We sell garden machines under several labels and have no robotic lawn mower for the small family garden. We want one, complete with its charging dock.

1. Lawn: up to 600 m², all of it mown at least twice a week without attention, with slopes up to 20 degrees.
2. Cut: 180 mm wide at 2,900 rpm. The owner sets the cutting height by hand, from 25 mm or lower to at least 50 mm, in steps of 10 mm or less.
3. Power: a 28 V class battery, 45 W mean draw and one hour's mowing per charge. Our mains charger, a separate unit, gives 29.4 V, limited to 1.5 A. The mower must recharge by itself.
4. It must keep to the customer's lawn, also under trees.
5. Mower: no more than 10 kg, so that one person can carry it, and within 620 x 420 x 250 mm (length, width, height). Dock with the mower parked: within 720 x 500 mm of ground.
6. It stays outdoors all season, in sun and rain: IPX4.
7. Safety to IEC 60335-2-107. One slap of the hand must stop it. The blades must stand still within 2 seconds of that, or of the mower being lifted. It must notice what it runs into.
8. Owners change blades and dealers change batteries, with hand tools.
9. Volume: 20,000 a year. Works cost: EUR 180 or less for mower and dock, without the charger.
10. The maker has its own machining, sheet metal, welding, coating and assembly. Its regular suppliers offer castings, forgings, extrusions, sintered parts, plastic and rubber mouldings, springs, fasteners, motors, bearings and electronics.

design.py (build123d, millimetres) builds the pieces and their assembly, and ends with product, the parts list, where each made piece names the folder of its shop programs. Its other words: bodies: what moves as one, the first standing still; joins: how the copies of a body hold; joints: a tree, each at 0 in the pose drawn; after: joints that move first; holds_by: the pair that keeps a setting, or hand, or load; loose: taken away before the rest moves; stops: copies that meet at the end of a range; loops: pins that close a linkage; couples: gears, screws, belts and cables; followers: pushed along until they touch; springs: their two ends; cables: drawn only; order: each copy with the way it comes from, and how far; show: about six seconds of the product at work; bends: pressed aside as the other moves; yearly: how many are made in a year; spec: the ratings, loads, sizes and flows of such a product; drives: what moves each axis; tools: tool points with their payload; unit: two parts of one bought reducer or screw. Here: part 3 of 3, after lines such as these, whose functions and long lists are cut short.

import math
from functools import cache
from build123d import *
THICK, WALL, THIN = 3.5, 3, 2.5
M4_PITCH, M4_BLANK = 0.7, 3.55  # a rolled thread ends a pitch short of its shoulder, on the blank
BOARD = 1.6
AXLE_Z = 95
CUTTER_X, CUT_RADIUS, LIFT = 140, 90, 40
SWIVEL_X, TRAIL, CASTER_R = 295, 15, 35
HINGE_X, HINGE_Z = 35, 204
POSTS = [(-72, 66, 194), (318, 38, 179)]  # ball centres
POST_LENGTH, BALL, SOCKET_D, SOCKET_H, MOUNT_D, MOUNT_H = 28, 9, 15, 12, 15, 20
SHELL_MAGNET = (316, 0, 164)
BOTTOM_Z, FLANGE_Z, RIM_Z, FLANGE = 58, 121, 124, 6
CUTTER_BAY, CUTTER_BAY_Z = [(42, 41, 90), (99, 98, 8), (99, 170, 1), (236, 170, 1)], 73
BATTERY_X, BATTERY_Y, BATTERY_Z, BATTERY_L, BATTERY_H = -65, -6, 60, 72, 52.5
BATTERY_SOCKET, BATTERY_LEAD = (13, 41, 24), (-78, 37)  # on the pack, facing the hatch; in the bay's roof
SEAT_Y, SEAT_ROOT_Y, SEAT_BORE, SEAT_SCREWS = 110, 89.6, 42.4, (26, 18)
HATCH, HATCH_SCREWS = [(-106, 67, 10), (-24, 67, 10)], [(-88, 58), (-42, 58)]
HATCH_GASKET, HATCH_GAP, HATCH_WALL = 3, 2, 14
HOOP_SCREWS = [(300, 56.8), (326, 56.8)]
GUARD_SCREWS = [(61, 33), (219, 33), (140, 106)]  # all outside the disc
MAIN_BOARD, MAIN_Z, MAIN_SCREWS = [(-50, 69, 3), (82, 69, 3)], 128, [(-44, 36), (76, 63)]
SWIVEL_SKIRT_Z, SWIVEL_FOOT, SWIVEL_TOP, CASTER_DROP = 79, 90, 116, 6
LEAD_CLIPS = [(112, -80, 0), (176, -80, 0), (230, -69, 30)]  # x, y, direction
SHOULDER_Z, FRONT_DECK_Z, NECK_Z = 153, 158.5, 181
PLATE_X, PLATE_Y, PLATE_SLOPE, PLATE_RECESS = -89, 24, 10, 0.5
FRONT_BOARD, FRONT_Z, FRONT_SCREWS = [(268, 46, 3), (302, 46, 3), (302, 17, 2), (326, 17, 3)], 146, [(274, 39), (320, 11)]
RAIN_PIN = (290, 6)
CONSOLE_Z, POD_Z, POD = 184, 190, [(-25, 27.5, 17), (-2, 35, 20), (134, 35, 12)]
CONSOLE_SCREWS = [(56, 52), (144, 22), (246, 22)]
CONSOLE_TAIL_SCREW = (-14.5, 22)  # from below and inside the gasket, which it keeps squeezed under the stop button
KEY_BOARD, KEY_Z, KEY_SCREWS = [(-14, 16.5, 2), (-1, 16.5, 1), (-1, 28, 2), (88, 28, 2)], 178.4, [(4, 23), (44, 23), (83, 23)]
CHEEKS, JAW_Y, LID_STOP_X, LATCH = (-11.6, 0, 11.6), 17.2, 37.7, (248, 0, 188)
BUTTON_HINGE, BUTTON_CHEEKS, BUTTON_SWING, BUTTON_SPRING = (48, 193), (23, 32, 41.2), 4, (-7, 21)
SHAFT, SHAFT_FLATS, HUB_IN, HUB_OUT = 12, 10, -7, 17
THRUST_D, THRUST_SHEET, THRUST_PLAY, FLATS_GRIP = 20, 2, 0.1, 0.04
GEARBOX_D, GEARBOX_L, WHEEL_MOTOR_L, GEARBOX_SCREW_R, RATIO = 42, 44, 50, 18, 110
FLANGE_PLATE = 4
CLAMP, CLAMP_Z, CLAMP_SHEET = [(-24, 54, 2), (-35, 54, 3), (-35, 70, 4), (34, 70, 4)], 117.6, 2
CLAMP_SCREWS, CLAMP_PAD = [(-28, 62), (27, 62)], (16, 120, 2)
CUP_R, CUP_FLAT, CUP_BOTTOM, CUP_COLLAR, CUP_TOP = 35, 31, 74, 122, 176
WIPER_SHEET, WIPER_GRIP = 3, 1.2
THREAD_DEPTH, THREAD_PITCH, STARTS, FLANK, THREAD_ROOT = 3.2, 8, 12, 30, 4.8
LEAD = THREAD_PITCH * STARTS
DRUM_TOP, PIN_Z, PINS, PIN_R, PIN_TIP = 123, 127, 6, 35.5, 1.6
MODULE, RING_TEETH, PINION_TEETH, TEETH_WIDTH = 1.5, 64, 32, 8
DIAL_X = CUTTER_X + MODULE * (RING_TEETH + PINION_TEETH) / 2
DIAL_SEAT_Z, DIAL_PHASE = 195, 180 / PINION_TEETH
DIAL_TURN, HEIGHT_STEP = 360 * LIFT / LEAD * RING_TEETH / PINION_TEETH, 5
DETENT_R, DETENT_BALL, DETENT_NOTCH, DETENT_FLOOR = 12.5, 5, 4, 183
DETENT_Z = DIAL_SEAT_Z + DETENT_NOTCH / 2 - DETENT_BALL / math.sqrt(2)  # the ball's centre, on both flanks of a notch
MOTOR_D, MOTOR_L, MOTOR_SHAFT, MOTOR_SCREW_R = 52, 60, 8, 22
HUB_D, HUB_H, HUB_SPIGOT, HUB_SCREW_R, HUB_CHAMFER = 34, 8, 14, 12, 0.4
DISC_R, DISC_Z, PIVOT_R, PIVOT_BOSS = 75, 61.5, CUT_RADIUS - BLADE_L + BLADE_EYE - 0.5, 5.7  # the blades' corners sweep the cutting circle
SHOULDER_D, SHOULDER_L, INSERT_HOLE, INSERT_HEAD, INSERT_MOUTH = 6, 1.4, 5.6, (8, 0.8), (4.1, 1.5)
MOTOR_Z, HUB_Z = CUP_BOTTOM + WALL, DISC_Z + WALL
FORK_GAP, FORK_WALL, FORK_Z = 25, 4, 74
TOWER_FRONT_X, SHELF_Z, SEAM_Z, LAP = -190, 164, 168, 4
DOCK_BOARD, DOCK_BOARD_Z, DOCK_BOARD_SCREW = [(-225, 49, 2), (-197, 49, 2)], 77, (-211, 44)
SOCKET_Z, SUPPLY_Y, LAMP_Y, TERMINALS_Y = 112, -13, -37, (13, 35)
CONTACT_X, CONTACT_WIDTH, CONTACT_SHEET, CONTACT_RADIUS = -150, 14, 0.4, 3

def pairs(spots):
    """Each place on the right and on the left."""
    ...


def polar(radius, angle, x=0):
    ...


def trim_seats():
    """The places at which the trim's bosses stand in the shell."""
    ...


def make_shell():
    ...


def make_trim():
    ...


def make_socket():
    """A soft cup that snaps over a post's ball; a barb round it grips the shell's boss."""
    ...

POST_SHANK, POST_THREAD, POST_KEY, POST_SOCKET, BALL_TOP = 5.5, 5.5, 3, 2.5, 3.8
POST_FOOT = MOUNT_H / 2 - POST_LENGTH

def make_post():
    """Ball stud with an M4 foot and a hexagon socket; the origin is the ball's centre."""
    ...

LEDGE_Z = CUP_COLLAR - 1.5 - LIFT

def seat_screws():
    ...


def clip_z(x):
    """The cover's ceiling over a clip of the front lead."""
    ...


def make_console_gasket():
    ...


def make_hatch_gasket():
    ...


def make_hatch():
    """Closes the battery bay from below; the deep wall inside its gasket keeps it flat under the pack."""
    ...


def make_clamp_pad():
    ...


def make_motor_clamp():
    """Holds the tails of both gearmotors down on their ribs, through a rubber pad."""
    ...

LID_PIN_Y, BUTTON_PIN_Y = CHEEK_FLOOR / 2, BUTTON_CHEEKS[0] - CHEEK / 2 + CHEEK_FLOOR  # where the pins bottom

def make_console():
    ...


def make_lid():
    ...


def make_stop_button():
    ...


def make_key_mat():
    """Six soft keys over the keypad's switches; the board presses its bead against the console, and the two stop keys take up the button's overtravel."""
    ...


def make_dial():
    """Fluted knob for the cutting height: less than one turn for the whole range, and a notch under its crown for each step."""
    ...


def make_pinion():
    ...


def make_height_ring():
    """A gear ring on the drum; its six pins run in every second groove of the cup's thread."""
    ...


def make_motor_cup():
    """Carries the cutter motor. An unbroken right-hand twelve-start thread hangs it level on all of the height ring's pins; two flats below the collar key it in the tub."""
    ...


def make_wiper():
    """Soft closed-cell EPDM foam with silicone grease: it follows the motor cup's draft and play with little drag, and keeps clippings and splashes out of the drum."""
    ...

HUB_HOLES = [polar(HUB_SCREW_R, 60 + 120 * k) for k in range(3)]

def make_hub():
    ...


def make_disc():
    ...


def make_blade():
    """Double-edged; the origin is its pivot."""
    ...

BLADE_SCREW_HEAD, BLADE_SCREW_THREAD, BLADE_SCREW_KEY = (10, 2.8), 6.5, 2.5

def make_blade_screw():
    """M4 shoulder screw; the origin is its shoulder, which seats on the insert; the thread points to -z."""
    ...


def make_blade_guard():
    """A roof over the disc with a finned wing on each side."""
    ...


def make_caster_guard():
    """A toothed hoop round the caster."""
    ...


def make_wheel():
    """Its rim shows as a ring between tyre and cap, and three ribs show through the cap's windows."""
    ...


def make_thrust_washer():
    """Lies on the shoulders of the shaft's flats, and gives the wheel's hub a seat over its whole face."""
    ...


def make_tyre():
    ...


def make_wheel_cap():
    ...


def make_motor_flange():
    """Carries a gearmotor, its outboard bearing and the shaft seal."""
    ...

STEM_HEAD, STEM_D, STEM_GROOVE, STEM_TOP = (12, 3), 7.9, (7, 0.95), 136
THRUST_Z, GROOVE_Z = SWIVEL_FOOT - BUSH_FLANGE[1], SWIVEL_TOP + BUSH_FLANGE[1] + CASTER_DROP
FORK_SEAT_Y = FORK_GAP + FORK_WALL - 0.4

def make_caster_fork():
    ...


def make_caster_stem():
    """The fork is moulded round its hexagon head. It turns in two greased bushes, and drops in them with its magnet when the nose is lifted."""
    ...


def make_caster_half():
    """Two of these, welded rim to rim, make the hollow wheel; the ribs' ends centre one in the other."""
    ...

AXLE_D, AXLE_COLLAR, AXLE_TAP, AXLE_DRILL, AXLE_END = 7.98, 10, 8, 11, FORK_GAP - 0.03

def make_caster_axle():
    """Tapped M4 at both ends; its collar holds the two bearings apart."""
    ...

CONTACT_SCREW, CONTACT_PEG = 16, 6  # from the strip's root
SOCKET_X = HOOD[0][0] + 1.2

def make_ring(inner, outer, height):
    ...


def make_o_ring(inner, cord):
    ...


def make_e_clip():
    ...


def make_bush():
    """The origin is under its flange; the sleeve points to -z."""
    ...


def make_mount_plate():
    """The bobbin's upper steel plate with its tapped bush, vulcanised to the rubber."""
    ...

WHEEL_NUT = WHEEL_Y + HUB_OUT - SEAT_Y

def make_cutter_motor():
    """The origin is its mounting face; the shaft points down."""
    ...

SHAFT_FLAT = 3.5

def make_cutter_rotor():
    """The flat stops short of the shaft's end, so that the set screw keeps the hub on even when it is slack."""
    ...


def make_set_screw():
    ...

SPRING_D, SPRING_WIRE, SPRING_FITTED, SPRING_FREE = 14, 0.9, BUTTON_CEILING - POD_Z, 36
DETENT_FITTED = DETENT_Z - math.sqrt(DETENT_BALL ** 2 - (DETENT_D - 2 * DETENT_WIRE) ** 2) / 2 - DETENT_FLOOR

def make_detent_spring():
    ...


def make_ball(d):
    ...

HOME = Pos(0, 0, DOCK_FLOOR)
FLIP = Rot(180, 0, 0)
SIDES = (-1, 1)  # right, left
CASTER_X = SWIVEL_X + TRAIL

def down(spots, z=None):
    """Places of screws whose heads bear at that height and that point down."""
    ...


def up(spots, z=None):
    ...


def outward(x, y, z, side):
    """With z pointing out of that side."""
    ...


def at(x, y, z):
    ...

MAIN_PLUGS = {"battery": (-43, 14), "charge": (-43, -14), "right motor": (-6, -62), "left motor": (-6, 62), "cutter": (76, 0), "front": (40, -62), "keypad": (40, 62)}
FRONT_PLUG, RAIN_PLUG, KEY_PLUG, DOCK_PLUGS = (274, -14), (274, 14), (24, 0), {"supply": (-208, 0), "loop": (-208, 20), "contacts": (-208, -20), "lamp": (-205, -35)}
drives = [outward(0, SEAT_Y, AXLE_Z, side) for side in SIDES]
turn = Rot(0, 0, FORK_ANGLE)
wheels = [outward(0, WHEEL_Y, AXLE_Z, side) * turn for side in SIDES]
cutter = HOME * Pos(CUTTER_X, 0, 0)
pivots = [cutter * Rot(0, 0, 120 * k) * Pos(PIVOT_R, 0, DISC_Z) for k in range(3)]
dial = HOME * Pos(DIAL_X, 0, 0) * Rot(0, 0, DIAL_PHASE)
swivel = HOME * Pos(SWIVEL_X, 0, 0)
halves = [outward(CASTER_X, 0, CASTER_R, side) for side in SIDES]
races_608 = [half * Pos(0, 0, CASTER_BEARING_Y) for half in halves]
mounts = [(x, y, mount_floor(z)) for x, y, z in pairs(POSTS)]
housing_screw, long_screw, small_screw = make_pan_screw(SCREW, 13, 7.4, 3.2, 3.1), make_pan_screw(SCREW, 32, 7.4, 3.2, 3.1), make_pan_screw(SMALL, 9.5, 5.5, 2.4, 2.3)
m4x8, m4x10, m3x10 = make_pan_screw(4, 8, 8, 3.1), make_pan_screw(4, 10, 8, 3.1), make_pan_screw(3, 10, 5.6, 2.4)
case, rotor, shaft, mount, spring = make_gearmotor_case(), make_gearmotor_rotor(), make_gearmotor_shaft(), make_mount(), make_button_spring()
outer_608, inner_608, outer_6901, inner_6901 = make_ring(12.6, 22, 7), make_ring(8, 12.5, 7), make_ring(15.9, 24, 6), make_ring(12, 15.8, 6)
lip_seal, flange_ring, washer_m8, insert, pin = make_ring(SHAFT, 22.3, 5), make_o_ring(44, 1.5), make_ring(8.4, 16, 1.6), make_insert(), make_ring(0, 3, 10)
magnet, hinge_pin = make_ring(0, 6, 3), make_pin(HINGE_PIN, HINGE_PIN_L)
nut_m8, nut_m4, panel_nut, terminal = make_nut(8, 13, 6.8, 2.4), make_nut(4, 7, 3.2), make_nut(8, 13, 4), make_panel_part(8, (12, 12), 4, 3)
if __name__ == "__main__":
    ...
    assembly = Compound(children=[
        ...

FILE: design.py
        HOME * Pos(0, 0, BOTTOM_Z - HATCH_GASKET) * make_hatch_gasket(),  # Hatch gasket-1
        HOME * make_hatch(),  # Battery hatch-1
        *[place * housing_screw for place in up(pairs(HATCH_SCREWS), BOTTOM_Z - HATCH_GAP - WALL)],  # Hatch screw
        *[place * make_motor_flange() for place in drives],  # Motor flange
        *[place * case for place in drives],  # Gearmotor case
        *[place * rotor for place in drives],  # Gearmotor rotor
        *[place * turn * shaft for place in drives],  # Gearmotor shaft
        *[place * Pos(*polar(GEARBOX_SCREW_R, 90 * k), FLANGE_PLATE) * m3x10 for place in drives for k in range(4)],  # Gearmotor screw
        *[place * Pos(0, 0, 2) * outer_6901 for place in drives],  # Wheel bearing outer
        *[place * Pos(0, 0, 2) * inner_6901 for place in drives],  # Wheel bearing inner
        *[place * Pos(0, 0, 10) * lip_seal for place in drives],  # Shaft seal
        *[place * Pos(0, 0, 0.575) * flange_ring for place in drives],  # Flange O-ring
        *[place * Pos(x, z - AXLE_Z, FLANGE_PLATE) * housing_screw for place in drives for x, z in seat_screws()],  # Flange screw
        HOME * Pos(0, 0, CLAMP_Z) * make_motor_clamp(),  # Motor clamp-1
        HOME * Pos(0, 0, CLAMP_Z - CLAMP_PAD[2]) * make_clamp_pad(),  # Clamp pad-1
        *[place * housing_screw for place in down(pairs(CLAMP_SCREWS), CLAMP_Z + CLAMP_SHEET)],  # Clamp screw
        *[place * Pos(0, 0, HUB_IN - THRUST_SHEET) * make_thrust_washer() for place in wheels],  # Thrust washer
        *[place * make_wheel() for place in wheels],  # Wheel
        *[place * make_tyre() for place in wheels],  # Tyre
        *[place * Pos(0, 0, HUB_OUT) * washer_m8 for place in wheels],  # Wheel washer
        *[place * Pos(0, 0, HUB_OUT + 1.6) * nut_m8 for place in wheels],  # Wheel nut
        *[place * make_wheel_cap() for place in wheels],  # Wheel cap
        cutter * make_motor_cup(),  # Motor cup-1
        cutter * Pos(0, 0, MOTOR_Z - 0.575) * make_o_ring(26, 1.5),  # Motor O-ring-1
        cutter * Pos(0, 0, MOTOR_Z) * make_cutter_motor(),  # Cutter motor-1
        cutter * Pos(0, 0, MOTOR_Z) * make_cutter_rotor(),  # Cutter rotor-1
        *[place * m4x8 for place in up([polar(MOTOR_SCREW_R, 45 + 90 * k, CUTTER_X) for k in range(4)], CUP_BOTTOM)],  # Motor screw
        cutter * make_height_ring(),  # Height ring-1
        dial * make_pinion(),  # Height pinion-1
        dial * Pos(0, 0, NECK_Z - 1.4) * make_o_ring(10, 2),  # Dial O-ring-1
        HOME * Pos(DIAL_X - DETENT_R, 0, DETENT_FLOOR) * make_detent_spring(),  # Detent spring-1
        HOME * Pos(DIAL_X - DETENT_R, 0, DETENT_Z) * make_ball(DETENT_BALL),  # Detent ball-1
        dial * make_dial(),  # Height dial-1
        dial * Pos(0, 0, DIAL_SEAT_Z + THIN) * small_screw,  # Dial screw-1
        cutter * Pos(0, 0, LEDGE_Z - WALL - WIPER_SHEET) * make_wiper(),  # Cup wiper-1
        cutter * Pos(0, 0, HUB_Z) * make_hub(),  # Disc hub-1
        cutter * Pos(SHAFT_FLAT + 12, 0, HUB_Z + HUB_H / 2) * Rot(0, 90, 0) * make_set_screw(),  # Hub set screw-1
        cutter * Pos(0, 0, DISC_Z) * make_disc(),  # Blade disc-1
        *[place * m4x10 for place in up([(CUTTER_X + x, y) for x, y in HUB_HOLES], DISC_Z)],  # Disc screw
        *[place * insert for place in pivots],  # Blade insert
        *[place * Pos(0, 0, -SHOULDER_L) * make_blade() for place in pivots],  # Blade
        *[place * FLIP * make_blade_screw() for place in pivots],  # Blade screw
        HOME * make_blade_guard(),  # Blade guard-1
        *[place * housing_screw for place in up(pairs(GUARD_SCREWS), CUTTER_BAY_Z - WALL) + up(pairs(HOOP_SCREWS), BOTTOM_Z - WALL)],  # Guard screw
        HOME * make_caster_guard(),  # Caster guard-1

        *[place * outer_608 for place in races_608],  # Caster bearing outer
        *[place * inner_608 for place in races_608],  # Caster bearing inner
        swivel * make_caster_fork(),  # Caster fork-1
        swivel * make_caster_stem(),  # Caster stem-1
        *[swivel * place * make_bush() for place in (Pos(0, 0, SWIVEL_FOOT) * FLIP, Pos(0, 0, SWIVEL_TOP))],  # Stem bush
        swivel * Pos(0, 0, STEM_TOP) * magnet,  # Stem magnet-1
        swivel * Pos(0, 0, GROOVE_Z + 0.02) * make_e_clip(),  # Stem clip-1
        *[place * make_caster_half() for place in halves],  # Caster wheel half
        *[place * Pos(0, 0, 7) * make_ring(8.1, 12, 2.8) for place in races_608],  # Caster spacer
        halves[0] * make_caster_axle(),  # Caster axle-1
        *[place * Pos(0, 0, FORK_SEAT_Y) * m4x10 for place in halves],  # Axle screw
        HOME * Pos(0, 0, NECK_Z - 1.25) * make_console_gasket(),  # Console gasket-1
        HOME * make_console(),  # Console-1
        *[place * small_screw for place in down(pairs(CONSOLE_SCREWS), CONSOLE_Z) + up(pairs([CONSOLE_TAIL_SCREW]), NECK_Z - THICK)],  # Console screw
        HOME * make_key_mat(),  # Key mat-1
        HOME * make_stop_button(),  # Stop button-1
        *[place * spring for place in down(pairs([BUTTON_SPRING]), POD_Z)],  # Button spring
        HOME * make_lid(),  # Lid-1
        *[outward(x, y, z, side) * hinge_pin for x, y, z in ((HINGE_X, LID_PIN_Y, HINGE_Z), (BUTTON_HINGE[0], BUTTON_PIN_Y, BUTTON_HINGE[1])) for side in SIDES],  # Hinge pin
        *[HOME * Pos(LATCH) * Pos(0, 0, z) * magnet for z in (-3, 0.5)],  # Lid magnet
        *[place * mount for place in down(mounts)],  # Post mount
        *[place * make_mount_plate() for place in down(mounts)],  # Mount plate
        *[place * Pos(0, 0, WALL) * m4x8 for place in up(mounts)],  # Mount screw
        *[place * make_post() for place in down(pairs(POSTS))],  # Shell post
        *[place * make_socket() for place in down(pairs(POSTS))],  # Post socket
        HOME * make_shell(),  # Shell-1
        HOME * Pos(SHELL_MAGNET) * make_ring(0, 10, 5),  # Shell magnet-1
        HOME * make_trim(),  # Trim-1
        *[place * Pos(0, 0, THIN) * small_screw for place in up(trim_seats())],  # Trim screw
    ])


# ---------------------------------------------------------------- the product

def copies(name, *numbers):
    """copies("Pin", 2) is Pin-1 and Pin-2; copies("Pin", 3, 4) is Pin-3 and Pin-4."""
    first, last = (1, *numbers)[-2:]
    return [f"{name}-{k}" for k in range(first, last + 1)]


def made(name, material, finish, **more):
    return {name: {"folder": name.lower().replace(" ", "_"), "material": material, "finish": finish, **more}}


def bought(what, *names, **more):
    return {name: {"bought": what, **more} for name in names}


def thread(d, pitch, start, end, male=False):
    return {"male": male, "d": d, "pitch": pitch, "from": list(start), "to": list(end)}


def sealing_screw(d, pitch, length, grams, *names):
    return bought(f"sealing screw, pan head M{d} x {length}, with an O-ring under its head", *names, material="stainless steel", finish="stainless steel", grams=grams,
                  threads=[thread(d, pitch, (0, 0, 0), (0, 0, -length), True)])


def hinge(name, on, point, axis, **more):
    return {"name": name, "type": "hinge", "on": on, "moves": name, "at": at(*point), "axis": axis, **more}


def put(what, way=None, travel=30, **more):
    return {"put": [what] if isinstance(what, str) else what, **({"from": way, "travel": travel} if way else {}), **more}


def group(name, *steps):
    return {"group": name, "steps": list(steps)}


def cable(d, colour, *points, body="chassis"):
    """points: (x, y, z, direction), with a body's name first where it is another."""
    points = [p if isinstance(p[0], str) else (body, *p) for p in points]
    return {"d": d, "finish": colour + " plastic", "through": [[on, at(x, y, z), list(way)] for on, x, y, z, way in points]}


X, Y, Z, BACK, RIGHT, DOWN = [1, 0, 0], [0, 1, 0], [0, 0, 1], [-1, 0, 0], [0, -1, 0], [0, 0, -1]
BLACK, GLOSS, ORANGE = "#242427 plastic", "#0e0e10 plastic", "#f75c1e plastic"
GEARMOTOR = "brushless motor 42 mm, 24 V 20 W 4400 rpm, with Hall encoder and planetary gearbox 110:1"
CUTTER_MOTOR = "brushless motor 52 mm, 24 V 55 W 2900 rpm, with Hall encoder and sealed bearings"
BUFFER, SEALED_608 = "rubber buffer 15 x 20, M4 female both ends", "sealed ball bearing 608-2RS, 8 x 22 x 7"
WHEEL_NAMES = (("right", 1, RIGHT), ("left", 2, Y))
PLUG_Z = MAIN_Z + BOARD
LEAN, DRIVE_OUT, LID_OPEN = 10, 200, 100
DETENT_LIFT = DETENT_Z + DETENT_BALL / 2 - DIAL_SEAT_Z
ROLL = math.degrees(DRIVE_OUT / AXLE_Z)


def drive_steps(side, k, out):
    inward, four = [-v for v in out], (4 * k - 3, 4 * k)
    return [group(f"{side} drive", put(f"Motor flange-{k}"), put([f"Wheel bearing outer-{k}", f"Wheel bearing inner-{k}"], inward),
                  put([f"Gearmotor case-{k}", f"Gearmotor rotor-{k}", f"Gearmotor shaft-{k}"], inward, 70), put(copies("Gearmotor screw", *four), out),
                  put(f"Shaft seal-{k}", out, 60), put(f"Flange O-ring-{k}", inward, 110)),
            put(f"@{side} drive", out, 110), put(copies("Flange screw", *four), out)]


def plug(spot, z=PLUG_Z, way=DOWN, dy=0, dx=0):
    """The last run of a lead, straight into a plug on the board face at z."""
    return [(spot[0] + dx, spot[1] + dy, z - way[2] * rise, way) for rise in (12, 1)]


def unplug(spot):
    return [(*point[:3], Z) for point in plug(spot)[::-1]]


TAB_X, TAB_Z, DOCK_PLUG_Z = PLATE_X + 14, 144.5, DOCK_BOARD_Z + BOARD
LEADS = [
    cable(4, "black", (*Vector(BATTERY_X, BATTERY_Y, BATTERY_Z) + Vector(BATTERY_SOCKET), DOWN), (-52, 35, 77, DOWN), (-65, 37, 64, BACK), (*BATTERY_LEAD, 77, Z), (*BATTERY_LEAD, 135, Z),
          (-60, 26, 157, (35, -23, 0)), *plug(MAIN_PLUGS["battery"])),
    # The leads to the cover have service loops: they are plugged with the cover held 180 mm up, and fold away over the main board and the battery bay
    cable(2, "red", (TAB_X, PLATE_Y, TAB_Z, DOWN), (TAB_X, PLATE_Y, 137, DOWN), (-84, PLATE_Y, 128, BACK), (-92, 33, 128, Y), (-86, 57, 128, Y), (-94.5, 66, 131, BACK), (-103, 57, 134, RIGHT),
          (-103, -48, 134, RIGHT), (-90, -60, 134, X), (-66, -52, 137, (1, 1, 0.2)), (-49, -27, 151, (0.5, 1, 0)), *plug(MAIN_PLUGS["charge"], dy=-2)),
    cable(2, "black", (TAB_X, -PLATE_Y, TAB_Z, DOWN), (TAB_X, -PLATE_Y, 133, DOWN), (-83, -PLATE_Y, 124.5, BACK), (-91, -15, 124.5, Y), (-88, 8, 124, Y), (-96, 24, 124, (-0.4, 1, 0)), (-98, 42, 123, Y), (-98, 50, 131, Z),
          (-98, 42, 139, RIGHT), (-98, -44, 130, RIGHT), (-86, -54, 128, X), (-70, -46, 131, (1, 1, 0.2)), (-54, -22, 150, (0.5, 1, 0.1)), *plug(MAIN_PLUGS["charge"], dy=2)),
    *(cable(4.5, "black", (12, s * (SEAT_Y - GEARBOX_L - WHEEL_MOTOR_L), AXLE_Z, (0, -s, 0)), (25.5, s * 2.5, AXLE_Z, X), (40, s * 17, AXLE_Z, (0, s, 0)), (41, s * 43, 97, (0, s, 0.1)),
             (39, s * 78, 125, (-0.2, 0, 1)), (14, s * 72, 159, (-2, -s, 0)), *plug(MAIN_PLUGS[f"{side} motor"]))
      for side, s in zip(("right", "left"), SIDES)),
    cable(5, "black", ("height", 125, 0, MOTOR_Z + MOTOR_L, Z), ("height", 125, 0, 166, Z), ("height", 109, 0, 182, BACK), *plug(MAIN_PLUGS["cutter"])),
    cable(3, "grey", *unplug(MAIN_PLUGS["front"]), (34, -52, 153, (-0.6, 1, 0)), (8, -26, 153, (-1, 0.6, 0)), (-22, -30, 154, (-0.5, -1, 0)), (-8, -50, 159, (1, -0.2, 0.2)), (50, -52, 165, X),
          *((x, y, clip_z(x) - 6.5, (*polar(1, angle), 0)) for x, y, angle in LEAD_CLIPS), (252, -48, 143, (0.4, 1, -1)), (262, -25, 124, (1, 1, 0)), *plug(FRONT_PLUG, FRONT_Z, Z)),
    cable(3, "grey", *unplug(MAIN_PLUGS["keypad"]), (34, 52, 153, (-0.6, -1, 0)), (-4, 42, 153, BACK), (-26, 22, 154, RIGHT), (-4, 8, 153, (1, 0.2, 0)), (36, 30, 153, X), (58, 18, 154, (0.3, -1, 0)),
          (58, -16, 155, (-0.3, -1, 0)), (38, -24, 152, (-1, 0.5, 0)), *plug(KEY_PLUG, KEY_Z, Z)),
    *(cable(1.3, "blue", (RAIN_PIN[0] - 1.5, s * RAIN_PIN[1], 151.2, BACK), (267, 12 + s * 3, 150, (-1, 0.1, 0)), (260, 14 + s, 140, DOWN), (267, 14 + s, 127, X), *plug(RAIN_PLUG, FRONT_Z, Z, s)) for s in SIDES),
    cable(2.5, "black", (SOCKET_X + 13, SUPPLY_Y, SOCKET_Z, X), (-209, -6, 106, (0.2, 1, -1)), *plug(DOCK_PLUGS["supply"], DOCK_PLUG_Z), body="dock"),
    *(cable(1.3, colour, (SOCKET_X + 13, LAMP_Y + 2 * s, SOCKET_Z, X), *plug(DOCK_PLUGS["lamp"], DOCK_PLUG_Z, dy=2 * s), body="dock") for colour, s in zip(("red", "black"), SIDES)),
    *(cable(1.8, "green", (SOCKET_X + 13, y, SOCKET_Z, X), *plug(DOCK_PLUGS["loop"], DOCK_PLUG_Z, dx=2 * s), body="dock") for y, s in zip(TERMINALS_Y, SIDES)),
    *(cable(2, colour, (CONTACT_X + CONTACT_SCREW - 3.5, s * PLATE_Y, SHELF_Z + 5, BACK), (-180, s * 20, SHELF_Z + 6, BACK), (-200, -14 + 6 * s, 148, (0, -0.2, -1)), (-199, -20 + 2 * s, 116, DOWN),
            *plug(DOCK_PLUGS["contacts"], DOCK_PLUG_Z, dx=-2 * s), body="dock") for colour, s in zip(("black", "red"), SIDES)),
]


def wheel_steps(side, k, out):
    return [group(f"{side} wheel", put(f"Wheel-{k}"), put(f"Tyre-{k}", out)), put(f"Thrust washer-{k}", out, 50), put(f"@{side} wheel", out, 60),
            put(f"Wheel washer-{k}", out), put(f"Wheel nut-{k}", out), put(f"Wheel cap-{k}", out)]


product = {
    "name": "Robotic lawn mower with charging dock",
    "yearly": 20000,
    "pieces": {
        **made("Shell", "ASA", BLACK), **made("Trim", "ASA", ORANGE), **made("Tub", "ASA", BLACK), **made("Cover", "ASA", ORANGE),
        **made("Console", "ASA", GLOSS), **made("Lid", "PC", "#1a1a1d plastic"), **made("Stop button", "ASA", "#e0202a plastic"),
        **made("Key mat", "silicone", "clear"), **made("Rim seal", "silicone", "white rubber"), **made("Post socket", "TPE", "black rubber"),
        **made("Battery hatch", "ASA", BLACK), **made("Hatch gasket", "foam", "black foam"), **made("Console gasket", "foam", "black foam"), **made("Battery pad", "foam", "black foam"),
        **made("Charging plate", "brass C260", "nickel"), **made("Button spring", "stainless steel 304", "stainless steel"),
        **made("Detent spring", "stainless steel 304", "stainless steel"), **made("Thrust washer", "stainless steel 304", "stainless steel"),
        **made("Shell post", "stainless steel 304", "stainless steel", threads=[thread(4, 0.7, (0, 0, POST_FOOT - M4_PITCH), (0, 0, POST_FOOT - POST_THREAD), True)]),
        **made("Motor clamp", "galvanised steel DX51D", "zinc steel"), **made("Clamp pad", "rubber EPDM", "black rubber"),
        **made("Motor flange", "PA6-GF30", BLACK), **made("Wheel", "PA6-GF30", ORANGE), **made("Tyre", "TPE", "black rubber"), **made("Wheel cap", "ASA", GLOSS),
        **made("Motor cup", "PA6-GF30", BLACK), **made("Height ring", "acetal (POM)", "white plastic"), **made("Height pinion", "PA6", BLACK), **made("Height dial", "ASA", ORANGE),
        **made("Cup wiper", "foam", "black foam"), **made("Blade disc", "PA6-GF30", BLACK), **made("Blade", "stainless steel 420", "stainless steel"),
        **made("Disc hub", "aluminium 6061-T6", "aluminium", threads=[*(thread(4, 0.7, (x, y, 0), (x, y, HUB_H)) for x, y in HUB_HOLES), thread(4, 0.7, (HUB_D / 2, 0, HUB_H / 2), (MOTOR_SHAFT / 2, 0, HUB_H / 2))]),
        **made("Blade screw", "bolt steel 23MnB4", "zinc steel", threads=[thread(4, 0.7, (0, 0, -M4_PITCH), (0, 0, -BLADE_SCREW_THREAD), True)]),
        **made("Blade guard", "PP-GF30", GLOSS), **made("Caster guard", "PP-GF30", GLOSS), **made("Caster fork", "PA6-GF30", BLACK), **made("Caster wheel half", "PP", BLACK),
        **made("Caster stem", "stainless steel 304", "stainless steel"),
        **made("Caster axle", "stainless steel 303", "stainless steel", threads=[thread(4, 0.7, (0, 0, side * FORK_GAP), (0, 0, side * (FORK_GAP - AXLE_TAP))) for side in SIDES]),
        **made("Dock base", "PP", BLACK), **made("Dock tower", "ASA", BLACK), **made("Dock hood", "ASA", BLACK), **made("Dock contact", "phosphor bronze", "nickel", flexible=True),
        **made("Main board", "FR4", "green"), **made("Front board", "FR4", "green"), **made("Keypad board", "FR4", "green"), **made("Dock board", "FR4", "green"),
        **bought(GEARMOTOR, "Gearmotor case", material="steel", finish="zinc steel", grams=430, threads=[thread(3, 0.5, (*polar(GEARBOX_SCREW_R, 90 * k), 0), (*polar(GEARBOX_SCREW_R, 90 * k), -7)) for k in range(4)]),
        **bought(GEARMOTOR, "Gearmotor rotor", material="steel", finish="blackened steel", grams=85),
        **bought(GEARMOTOR, "Gearmotor shaft", material="steel", finish="stainless steel", grams=135, threads=[thread(8, 1.25, (0, 0, WHEEL_NUT), (0, 0, WHEEL_NUT + 12), True)]),
        **bought(CUTTER_MOTOR, "Cutter motor", material="steel", finish="zinc steel", grams=430, threads=[thread(4, 0.7, (*polar(MOTOR_SCREW_R, 45 + 90 * k), 0), (*polar(MOTOR_SCREW_R, 45 + 90 * k), 7)) for k in range(4)]),
        **bought(CUTTER_MOTOR, "Cutter rotor", material="steel", finish="blackened steel", grams=190),
        **bought("lithium-ion battery pack 7S1P, 28 V 2 Ah, 50 Wh, with protection board and thermistor", "Battery", finish="blue plastic", grams=450),
        **bought(BUFFER, "Post mount", material="rubber", finish="black rubber", grams=7, threads=[thread(4, 0.7, (0, 0, 0), (0, 0, 6))]),
        **bought(BUFFER, "Mount plate", material="steel", finish="zinc steel", grams=3, threads=[thread(4, 0.7, (0, 0, MOUNT_H), (0, 0, MOUNT_H - 6))]),
        **bought("shaft lip seal 12 x 22 x 5", "Shaft seal", material="rubber NBR", finish="black rubber", grams=3),
        **bought("spring terminal post, M8 x 1, with sealing ring", "Wire terminal", material="brass", finish="red plastic", grams=6, threads=[thread(8, 1, (0, 0, 0), (0, 0, -10), True)]),
        **bought("panel lamp, green LED with resistor, 28 V 10 mA, M8 x 1, IP67, with sealing ring", "Dock lamp", material="PC", finish="green plastic", grams=3, threads=[thread(8, 1, (0, 0, 0), (0, 0, -10), True)]),
        **bought("screw-locked two-pole panel socket, M12 x 1, 4 A, IP67, with sealing ring", "Supply jack", material="PA6-GF30", finish="black plastic", grams=9, threads=[thread(12, 1, (0, 0, 0), (0, 0, -10), True)]),
        **bought("nylon lock nut M12 x 1, 17 across flats", "Jack nut", material="PA6-GF30", finish="black plastic", grams=1, threads=[thread(12, 1, (0, 0, 0), (0, 0, 5))]),
        **bought("TAPPING 3.9x13", "Cover screw", "Hatch screw", "Flange screw", "Clamp screw", "Guard screw", "Dock screw", finish="stainless steel"), **bought("TAPPING 3.9x32", "Bracket screw", finish="blackened steel"),
        **bought("TAPPING 2.9x9.5", "Board screw", "Console screw", "Trim screw", "Dial screw", "Dock board screw", finish="stainless steel"),
        **bought("ISO7045 M4x10", "Disc screw", "Axle screw", "Contact screw", finish="stainless steel"),
        **sealing_screw(4, 0.7, 8, 1.7, "Motor screw", "Mount screw"), **sealing_screw(3, 0.5, 10, 0.9, "Gearmotor screw"),
        **bought("ISO4026 M4x12", "Hub set screw", finish="stainless steel"), **bought("BALL 5", "Detent ball", finish="stainless steel"),
        **bought("headed heat-set insert M4 x 5.7, knurl 6.3, head 8, counterbored", "Blade insert", material="brass", finish="brass", grams=1, threads=[thread(4, 0.7, (0, 0, INSERT_MOUTH[1]), (0, 0, PIVOT_BOSS + INSERT_HEAD[1]))]),
        **bought("ISO7040 M8", "Wheel nut"), **bought("ISO4032 M4", "Contact nut", finish="stainless steel"), **bought("DIN137 M4", "Contact washer", finish="stainless steel"),
        **bought("ISO4035 M8x1", "Panel nut"), **bought("ISO7089 M8", "Wheel washer"),
        **bought(SEALED_608, "Caster bearing outer", material="steel", finish="steel", grams=9), **bought(SEALED_608, "Caster bearing inner", material="steel", finish="steel", grams=3),
        **bought("BEARING 6901", "Wheel bearing outer", "Wheel bearing inner"), **bought("DIN6799 7", "Stem clip", finish="stainless steel"),
        **bought("flanged acetal bush 8 x 10 x 10, flange 15 x 1", "Stem bush", material="acetal (POM)", finish="white plastic", grams=0.6),
        **bought("spacer ring 8.1 x 12 x 2.8", "Caster spacer", material="PA6", finish="black plastic", grams=0.2),
        **bought("ORING 44x1.5", "Flange O-ring"), **bought("ORING 26x1.5", "Motor O-ring"), **bought("ORING 10x2", "Dial O-ring"), **bought("MAGNET 6x3", "Lid magnet", "Stem magnet"), **bought("MAGNET 10x5", "Shell magnet"),
        **bought("grooved pin ISO 8742 4 x 20", "Hinge pin", material="stainless steel", finish="stainless steel", grams=2), **bought("ISO2338 3x10", "Rain pin", finish="stainless steel"),
    },
    "bodies": {
        "dock": ["Dock base-1"],
        "chassis": ["Tub-1", "Rim seal-1", "Cover-1", *copies("Cover screw", 12), *copies("Bracket screw", 2), *copies("Charging plate", 2), *copies("Rain pin", 2), "Main board-1", "Front board-1", "Keypad board-1",
                    *copies("Board screw", 14), "Battery-1", "Battery pad-1", "Hatch gasket-1", "Battery hatch-1", *copies("Hatch screw", 4), *copies("Motor flange", 2), *copies("Gearmotor case", 2),
                    *copies("Gearmotor screw", 8), *copies("Wheel bearing outer", 2), *copies("Shaft seal", 2), *copies("Flange O-ring", 2), *copies("Flange screw", 8), "Dial O-ring-1", "Cup wiper-1",
                    "Blade guard-1", "Caster guard-1", *copies("Guard screw", 10), *copies("Stem bush", 2), "Console gasket-1", "Console-1", *copies("Console screw", 8), "Key mat-1",
                    *copies("Button spring", 2), "Detent spring-1", *copies("Hinge pin", 4), "Lid magnet-1", *copies("Post mount", 4), *copies("Mount screw", 4), "Motor clamp-1", "Clamp pad-1", *copies("Clamp screw", 4)],
        **{f"{side} wheel": [f"{name}-{k}" for name in ("Wheel", "Tyre", "Wheel cap", "Thrust washer", "Wheel washer", "Wheel nut", "Gearmotor shaft", "Wheel bearing inner")] for side, k, _ in WHEEL_NAMES},
        **{f"{side} rotor": [f"Gearmotor rotor-{k}"] for side, k, _ in WHEEL_NAMES},
        "height": ["Motor cup-1", "Motor O-ring-1", "Cutter motor-1", *copies("Motor screw", 4)],
        "height ring": ["Height ring-1"],
        "dial": ["Height pinion-1", "Height dial-1", "Dial screw-1"],
        "detent": ["Detent ball-1"],
        "cutter": ["Cutter rotor-1", "Disc hub-1", "Hub set screw-1", "Blade disc-1", *copies("Disc screw", 3), *copies("Blade insert", 3), *copies("Blade screw", 3)],
        **{f"blade {k}": [f"Blade-{k}"] for k in (1, 2, 3)},
        "caster swivel": ["Caster fork-1", "Caster stem-1", "Stem magnet-1", "Stem clip-1", "Caster axle-1", *copies("Axle screw", 2), *copies("Caster bearing inner", 2), *copies("Caster spacer", 2)],
        "caster wheel": [*copies("Caster wheel half", 2), *copies("Caster bearing outer", 2)],
        "lid": ["Lid-1", "Lid magnet-2"],
        "stop button": ["Stop button-1"],
        **{f"post {k}": [f"Shell post-{k}", f"Mount plate-{k}"] for k in (1, 2, 3, 4)},
        "shell": ["Shell-1", "Trim-1", "Shell magnet-1", *copies("Post socket", 4), *copies("Trim screw", 8)],
    },
    # The blade, disc, set, axle, motor and mount screws and the posts have a locking patch on their threads
    "joins": [
        *([copy, "Cover-1", "glue"] for copy in copies("Charging plate", 2) + copies("Rain pin", 2)),  # bedded in sealant
        *([copy, "Shell-1", "press"] for copy in copies("Post socket", 4)),
        *([copy, "Blade disc-1", "press"] for copy in copies("Blade insert", 3)),  # knurled, and melted in
        *(join for k in (1, 2) for join in (
            [f"Tyre-{k}", f"Wheel-{k}", "overmould"], [f"Wheel cap-{k}", f"Wheel-{k}", "snap"], [f"Shaft seal-{k}", f"Motor flange-{k}", "press"],
            # Bearings and bushes are also shut in both ways along their axes; the shafts slip through them
            [f"Wheel bearing outer-{k}", f"Motor flange-{k}", "press"], [f"Caster bearing outer-{k}", f"Caster wheel half-{k}", "press"], [f"Stem bush-{k}", "Tub-1", "press"])),
        *([copy, "Console-1", "press"] for copy in copies("Hinge pin", 4)),  # the grooves that bite in the cheeks aren't drawn
        ["Rim seal-1", "Cover-1", "press"],
        ["Caster wheel half-1", "Caster wheel half-2", "weld"], ["Caster fork-1", "Caster stem-1", "overmould"],
        ["Lid magnet-1", "Console-1", "glue"], ["Lid magnet-2", "Lid-1", "glue"], ["Stem magnet-1", "Caster stem-1", "glue"], ["Shell magnet-1", "Shell-1", "glue"],
        ["Battery pad-1", "Tub-1", "glue"], ["Hatch gasket-1", "Battery hatch-1", "glue"], ["Clamp pad-1", "Motor clamp-1", "glue"],
    ],
    "joints": [
        # The mower stands on the dock, and rolls and steers off it on its wheels; the dock's two leaves then spring down by 4 mm, but are drawn still
        {"name": "travel", "type": "slide", "on": "dock", "moves": "chassis", "at": at(0, 0, 0), "axis": X, "range": [0, DRIVE_OUT], "loose": True},
        *(hinge(f"{side} {what}", "chassis", (0, out[1] * y, AXLE_Z), Y) for side, _, out in WHEEL_NAMES for what, y in (("wheel", SEAT_Y + 5), ("rotor", SEAT_Y - GEARBOX_L))),
        hinge("dial", "chassis", (DIAL_X, 0, NECK_Z), Z, range=[-DIAL_TURN, 0], holds_by=["Detent ball-1", "Height dial-1"]),
        {"name": "detent", "type": "slide", "on": "chassis", "moves": "detent", "at": at(DIAL_X - DETENT_R, 0, DETENT_Z), "axis": Z, "range": [-DETENT_LIFT, 0]},
        hinge("height ring", "chassis", (CUTTER_X, 0, DRUM_TOP), Z),
        {"name": "height", "type": "slide", "on": "chassis", "moves": "height", "at": at(CUTTER_X, 0, CUP_COLLAR), "axis": Z, "range": [-LIFT, 0]},
        hinge("cutter", "height", (CUTTER_X, 0, MOTOR_Z), Z),
        *(hinge(f"blade {k + 1}", "cutter", (*polar(PIVOT_R, 120 * k, CUTTER_X), DISC_Z - 1), Z, holds_by="load") for k in range(3)),
        {"name": "caster swivel", "type": "turn-slide", "on": "chassis", "moves": "caster swivel", "at": at(SWIVEL_X, 0, SWIVEL_FOOT), "axis": Z,
         "range": {"slide": [-CASTER_DROP, 0]}, "holds_by": "load"},  # the ground holds it up
        hinge("caster wheel", "caster swivel", (CASTER_X, 0, CASTER_R), Y),
        hinge("lid", "chassis", (HINGE_X, 0, HINGE_Z), RIGHT, range=[0, LID_OPEN], holds_by="hand"),  # its magnets keep it shut, its weight open
        hinge("stop button", "chassis", (BUTTON_HINGE[0], 0, BUTTON_HINGE[1]), RIGHT, range=[0, BUTTON_SWING]),
        # The rubber buffers let the shell float every way; only its lean fore and aft is listed
        *(hinge(f"post {k}", "chassis", (x, y, z - POST_LENGTH), Y, flexes=f"Post mount-{k}", **({"range": [-LEAN, LEAN], "after": {"travel": DRIVE_OUT}} if k == 1 else {})) for k, (x, y, z) in enumerate(pairs(POSTS), 1)),
        hinge("shell", "post 1", pairs(POSTS)[0], Y),
    ],
    "loops": [{"between": ["shell", f"post {k}"], "type": "ball", "at": at(*pairs(POSTS)[k - 1]), "axis": Y} for k in (2, 3, 4)],
    "stops": [
        {"joint": "height", "at": 0, "between": ["Motor cup-1", "Cover-1"]}, {"joint": "height", "at": -LIFT, "between": ["Motor cup-1", "Tub-1"]},
        *({"joint": "stop button", "at": end, "between": ["Stop button-1", "Console-1"]} for end in (0, BUTTON_SWING)),
        {"joint": "caster swivel.slide", "at": 0, "between": ["Caster fork-1", "Stem bush-1"]}, {"joint": "caster swivel.slide", "at": -CASTER_DROP, "between": ["Stem clip-1", "Stem bush-2"]},
        *({"joint": "lid", "at": end, "between": ["Lid-1", "Console-1"]} for end in (0, LID_OPEN)),
    ],
    "couples": [
        *({"follows": f"{side} rotor", "drive": f"{side} wheel", "ratio": RATIO, "between": [f"Gearmotor rotor-{k}", f"Gearmotor shaft-{k}"], "unit": True} for side, k, _ in WHEEL_NAMES),
        {"follows": "height ring", "drive": "dial", "ratio": -PINION_TEETH / RING_TEETH, "between": ["Height ring-1", "Height pinion-1"]},
        {"follows": "height", "drive": "height ring", "ratio": -LEAD / 360, "between": ["Motor cup-1", "Height ring-1"], "starts": STARTS},
    ],
    "drives": [
        *({"joint": f"{side} wheel", "by": [f"Gearmotor case-{k}", f"Gearmotor rotor-{k}"], "rated": 3, "peak": 6, "speed": 240} for side, k, _ in WHEEL_NAMES),
        {"joint": "cutter", "by": ["Cutter motor-1", "Cutter rotor-1"], "rated": 0.18, "peak": 0.36, "speed": 17400},
    ],
    "bends": [["Key mat-1", "Stop button-1"]],
    "followers": [{"joint": "detent", "between": ["Detent ball-1", "Height dial-1"], "toward": 1}],
    "springs": [
        *({"copy": f"Button spring-{k}", "from": ["chassis", at(x, y, POD_Z)], "to": ["stop button", at(x, y, POD_Z + SPRING_FITTED)]} for k, (x, y) in enumerate(pairs([BUTTON_SPRING]), 1)),
        {"copy": "Detent spring-1", "from": ["chassis", at(DIAL_X - DETENT_R, 0, DETENT_FLOOR)], "to": ["detent", at(DIAL_X - DETENT_R, 0, DETENT_FLOOR + DETENT_FITTED)]},
    ],
    # Rails
    #   29.4 V dock supply, limited to 1.5 A by the mains charger (a separate unit): sealed supply socket, dock board (fuse, diode, loop driver), contacts, charging plates,
    #     charge plug of the main board (fuse, diode, charge switch, shunt); the controller ends the charge, and bars it when the pack is too hot or cold
    #   25.2 V battery (28.9 V charged), 4.3 A rated and 7.6 A peak: battery lead, fuse and main switch on the main board, the three motor bridges and the 12 V converter;
    #     the power key closes the main switch and the controller holds it, so nothing draws on the pack in store
    #   12 V, 0.3 A: converter on the main board, fed by the battery or the dock, for the bridges' gate drivers and the 5 V converter
    #   5 V, 0.2 A: the motors' Hall encoders, the buzzer and the 3.3 V regulator
    #   3.3 V, 0.1 A: controller, stop latch, tilt sensor, front board and keypad board
    # Loads and inputs
    #   right and left wheel motor, 0.9 A rated and 1.8 A peak: a current-limited three-phase bridge each, by an eight-core lead (three phases, three Hall lines, 5 V, ground)
    #   cutter motor, 2.5 A rated and 4 A peak: the third bridge, by an eight-core lead with a loop for the height travel
    #   brake: whenever the bridges are barred, all nine phases feed a 3.3 ohm resistor through diodes and a switch of its own on the main board
    #   boundary coils, the shell's three bump sensors, the caster's lift sensor, rain pins: front board, by the nine-core front lead to the controller
    #   keys, lamps and stop button: keypad board, by the ten-core keypad lead; the button opens two closed switches, and either, or a broken core, drops the latch that bars all three bridges
    #   buzzer, 30 mA: a transistor on the main board
    #   boundary wire, 0.3 A in pulses, set by resistors: dock board, by the two wire terminals; dock lamp, 10 mA: dock board, by its two wires
    # A lead of several cores is drawn as one cable, without its plugs and ring terminals
    "cables": LEADS,
    "tools": [{"on": "Blade disc-1", "at": at(CUTTER_X, 0, DISC_Z), "payload_kg": 0}],
    "order": [
        put("Dock base-1"),
        group("tower", put("Dock tower-1"), put(copies("Dock contact", 2), DOWN), put(copies("Contact screw", 2), DOWN), put(copies("Contact washer", 2), Z), put(copies("Contact nut", 2), Z)),
        put("@tower", Z), put(copies("Dock screw", 2), Z), put("Dock board-1", Z, 110), put(copies("Dock board screw", 2), Z),
        put("Supply jack-1", BACK), put("Jack nut-1", path=[[12, 0, 0], [0, 0, 80]]), put(["Dock lamp-1", *copies("Wire terminal", 2)], BACK), put(copies("Panel nut", 3), path=[[12, 0, 0], [0, 0, 80]]),
        put("Dock hood-1", Z), put(copies("Dock screw", 3, 5), DOWN),
        group("mower",
              put("Tub-1"), put("Stem bush-1", DOWN, 40), put("Stem bush-2", Z),
              group("caster",
                    put("Caster stem-1"), put("Caster fork-1", DOWN),
                    group("caster wheel", put("Caster wheel half-1"), put("Caster wheel half-2", Y), put(["Caster bearing outer-1", "Caster bearing inner-1"], RIGHT), put("Caster axle-1", Y, 60),
                          put(["Caster bearing outer-2", "Caster bearing inner-2"], Y), put("Caster spacer-1", RIGHT), put("Caster spacer-2", Y)),
                    put("@caster wheel", DOWN, 60), put("Axle screw-1", RIGHT), put("Axle screw-2", Y)),
              put("@caster", DOWN, 85), put("Stem clip-1", path=[[-12, 0, 0], [0, 0, 30]]), put("Stem magnet-1", Z),
              *(step for names in WHEEL_NAMES for step in drive_steps(*names)),
              group("clamp", put("Motor clamp-1"), put("Clamp pad-1", DOWN)), put("@clamp", Z), put(copies("Clamp screw", 4), Z),
              group("cutter unit", put("Motor cup-1"), put("Motor O-ring-1", Z, 110), put(["Cutter motor-1", "Cutter rotor-1"], Z, 130), put(copies("Motor screw", 4), DOWN)),
              put("@cutter unit", Z, 80), put("Height ring-1", Z, 64, lead=LEAD, at=at(CUTTER_X, 0, PIN_Z)), put("Height pinion-1", Z),
              put("Main board-1", Z), put(copies("Board screw", 4), Z),
              group("cover", put("Cover-1"), put("Rim seal-1", DOWN), put(copies("Charging plate", 2), Z), put(copies("Rain pin", 2), Z), *(put([f"Post mount-{k}", f"Mount plate-{k}"], Z) for k in (1, 2, 3, 4)),
                    put(copies("Mount screw", 4), DOWN), put(copies("Shell post", 4), Z), put("Front board-1", DOWN, 40), put(copies("Board screw", 5, 8), DOWN),
                    put("Dial O-ring-1", Z), put("Console gasket-1", Z),
                    group("console", put("Console-1"), put(copies("Button spring", 2), Z), put("Lid magnet-1", Z), put("Stop button-1", Z, 45),
                          put("Hinge pin-3", RIGHT, 60), put("Hinge pin-4", Y, 60), put("Key mat-1", DOWN), put("Keypad board-1", DOWN), put(copies("Board screw", 9, 14), DOWN)),
                    put("@console", Z), put(copies("Console screw", 6), Z), put(copies("Console screw", 7, 8), DOWN)),
              put("@cover", Z, 80), put(copies("Cover screw", 12), Z), put(copies("Bracket screw", 2), DOWN, 40),
              put("Detent spring-1", Z), put("Detent ball-1", Z), put("Height dial-1", Z), put("Dial screw-1", Z),
              group("lid", put("Lid-1"), put("Lid magnet-2", DOWN)), put("@lid", Z, 40), put("Hinge pin-1", RIGHT, 100), put("Hinge pin-2", Y, 100),
              put("Cup wiper-1", DOWN), put("Disc hub-1", DOWN), put("Hub set screw-1", X, 15), put("Blade guard-1", DOWN, 40), put("Caster guard-1", DOWN, 65), put(copies("Guard screw", 10), DOWN),
              group("disc", put("Blade disc-1"), put(copies("Blade insert", 3), Z), put(copies("Blade", 3), DOWN), put(copies("Blade screw", 3), DOWN)),
              put("@disc", DOWN, 40), put(copies("Disc screw", 3), DOWN),
              put("Battery pad-1", DOWN, 70), put("Battery-1", DOWN, 70), put("Hatch gasket-1", DOWN), put("Battery hatch-1", DOWN), put(copies("Hatch screw", 4), DOWN),
              *(step for names in WHEEL_NAMES for step in wheel_steps(*names)),
              group("shell", put("Shell-1"), put([*copies("Post socket", 4), "Shell magnet-1"], DOWN), put("Trim-1", Z), put(copies("Trim screw", 8), DOWN)),
              put("@shell", Z, 170)),
        put("@mower", path=[[120, 0, 0], [0, 0, 220]]),
    ],
    "show": [
        {"move": {"lid": LID_OPEN}, "seconds": 0.8},
        {"move": {"dial": -DIAL_TURN * 0.75}, "seconds": 1.2},
        {"move": {"lid": 0}, "seconds": 0.6},
        {"move": {"travel": DRIVE_OUT, "right wheel": ROLL, "left wheel": ROLL, "caster swivel.turn": 180, "caster wheel": -300, "cutter": 2160}, "seconds": 2.2},
        {"move": {"post 1": -LEAN, "cutter": 2520}, "seconds": 0.3},
        {"move": {"post 1": 0, "stop button": BUTTON_SWING, "cutter": 2700}, "seconds": 0.3},
        {"move": {"stop button": 0, "dial": 0, "travel": 0, "right wheel": 0, "left wheel": 0, "caster swivel.turn": 360, "caster wheel": -600}, "seconds": 1.8},
    ],
    # 28 V is the name of the seven-cell pack, which works at 25.2 V; the rating is IPX4, with none for dust
    "spec": {"grams": 10400, "volts": 28, "watts": 45, "ip": 44, "run_hours": 1, "use": "outdoor, wet", "rpm": 2900},
}
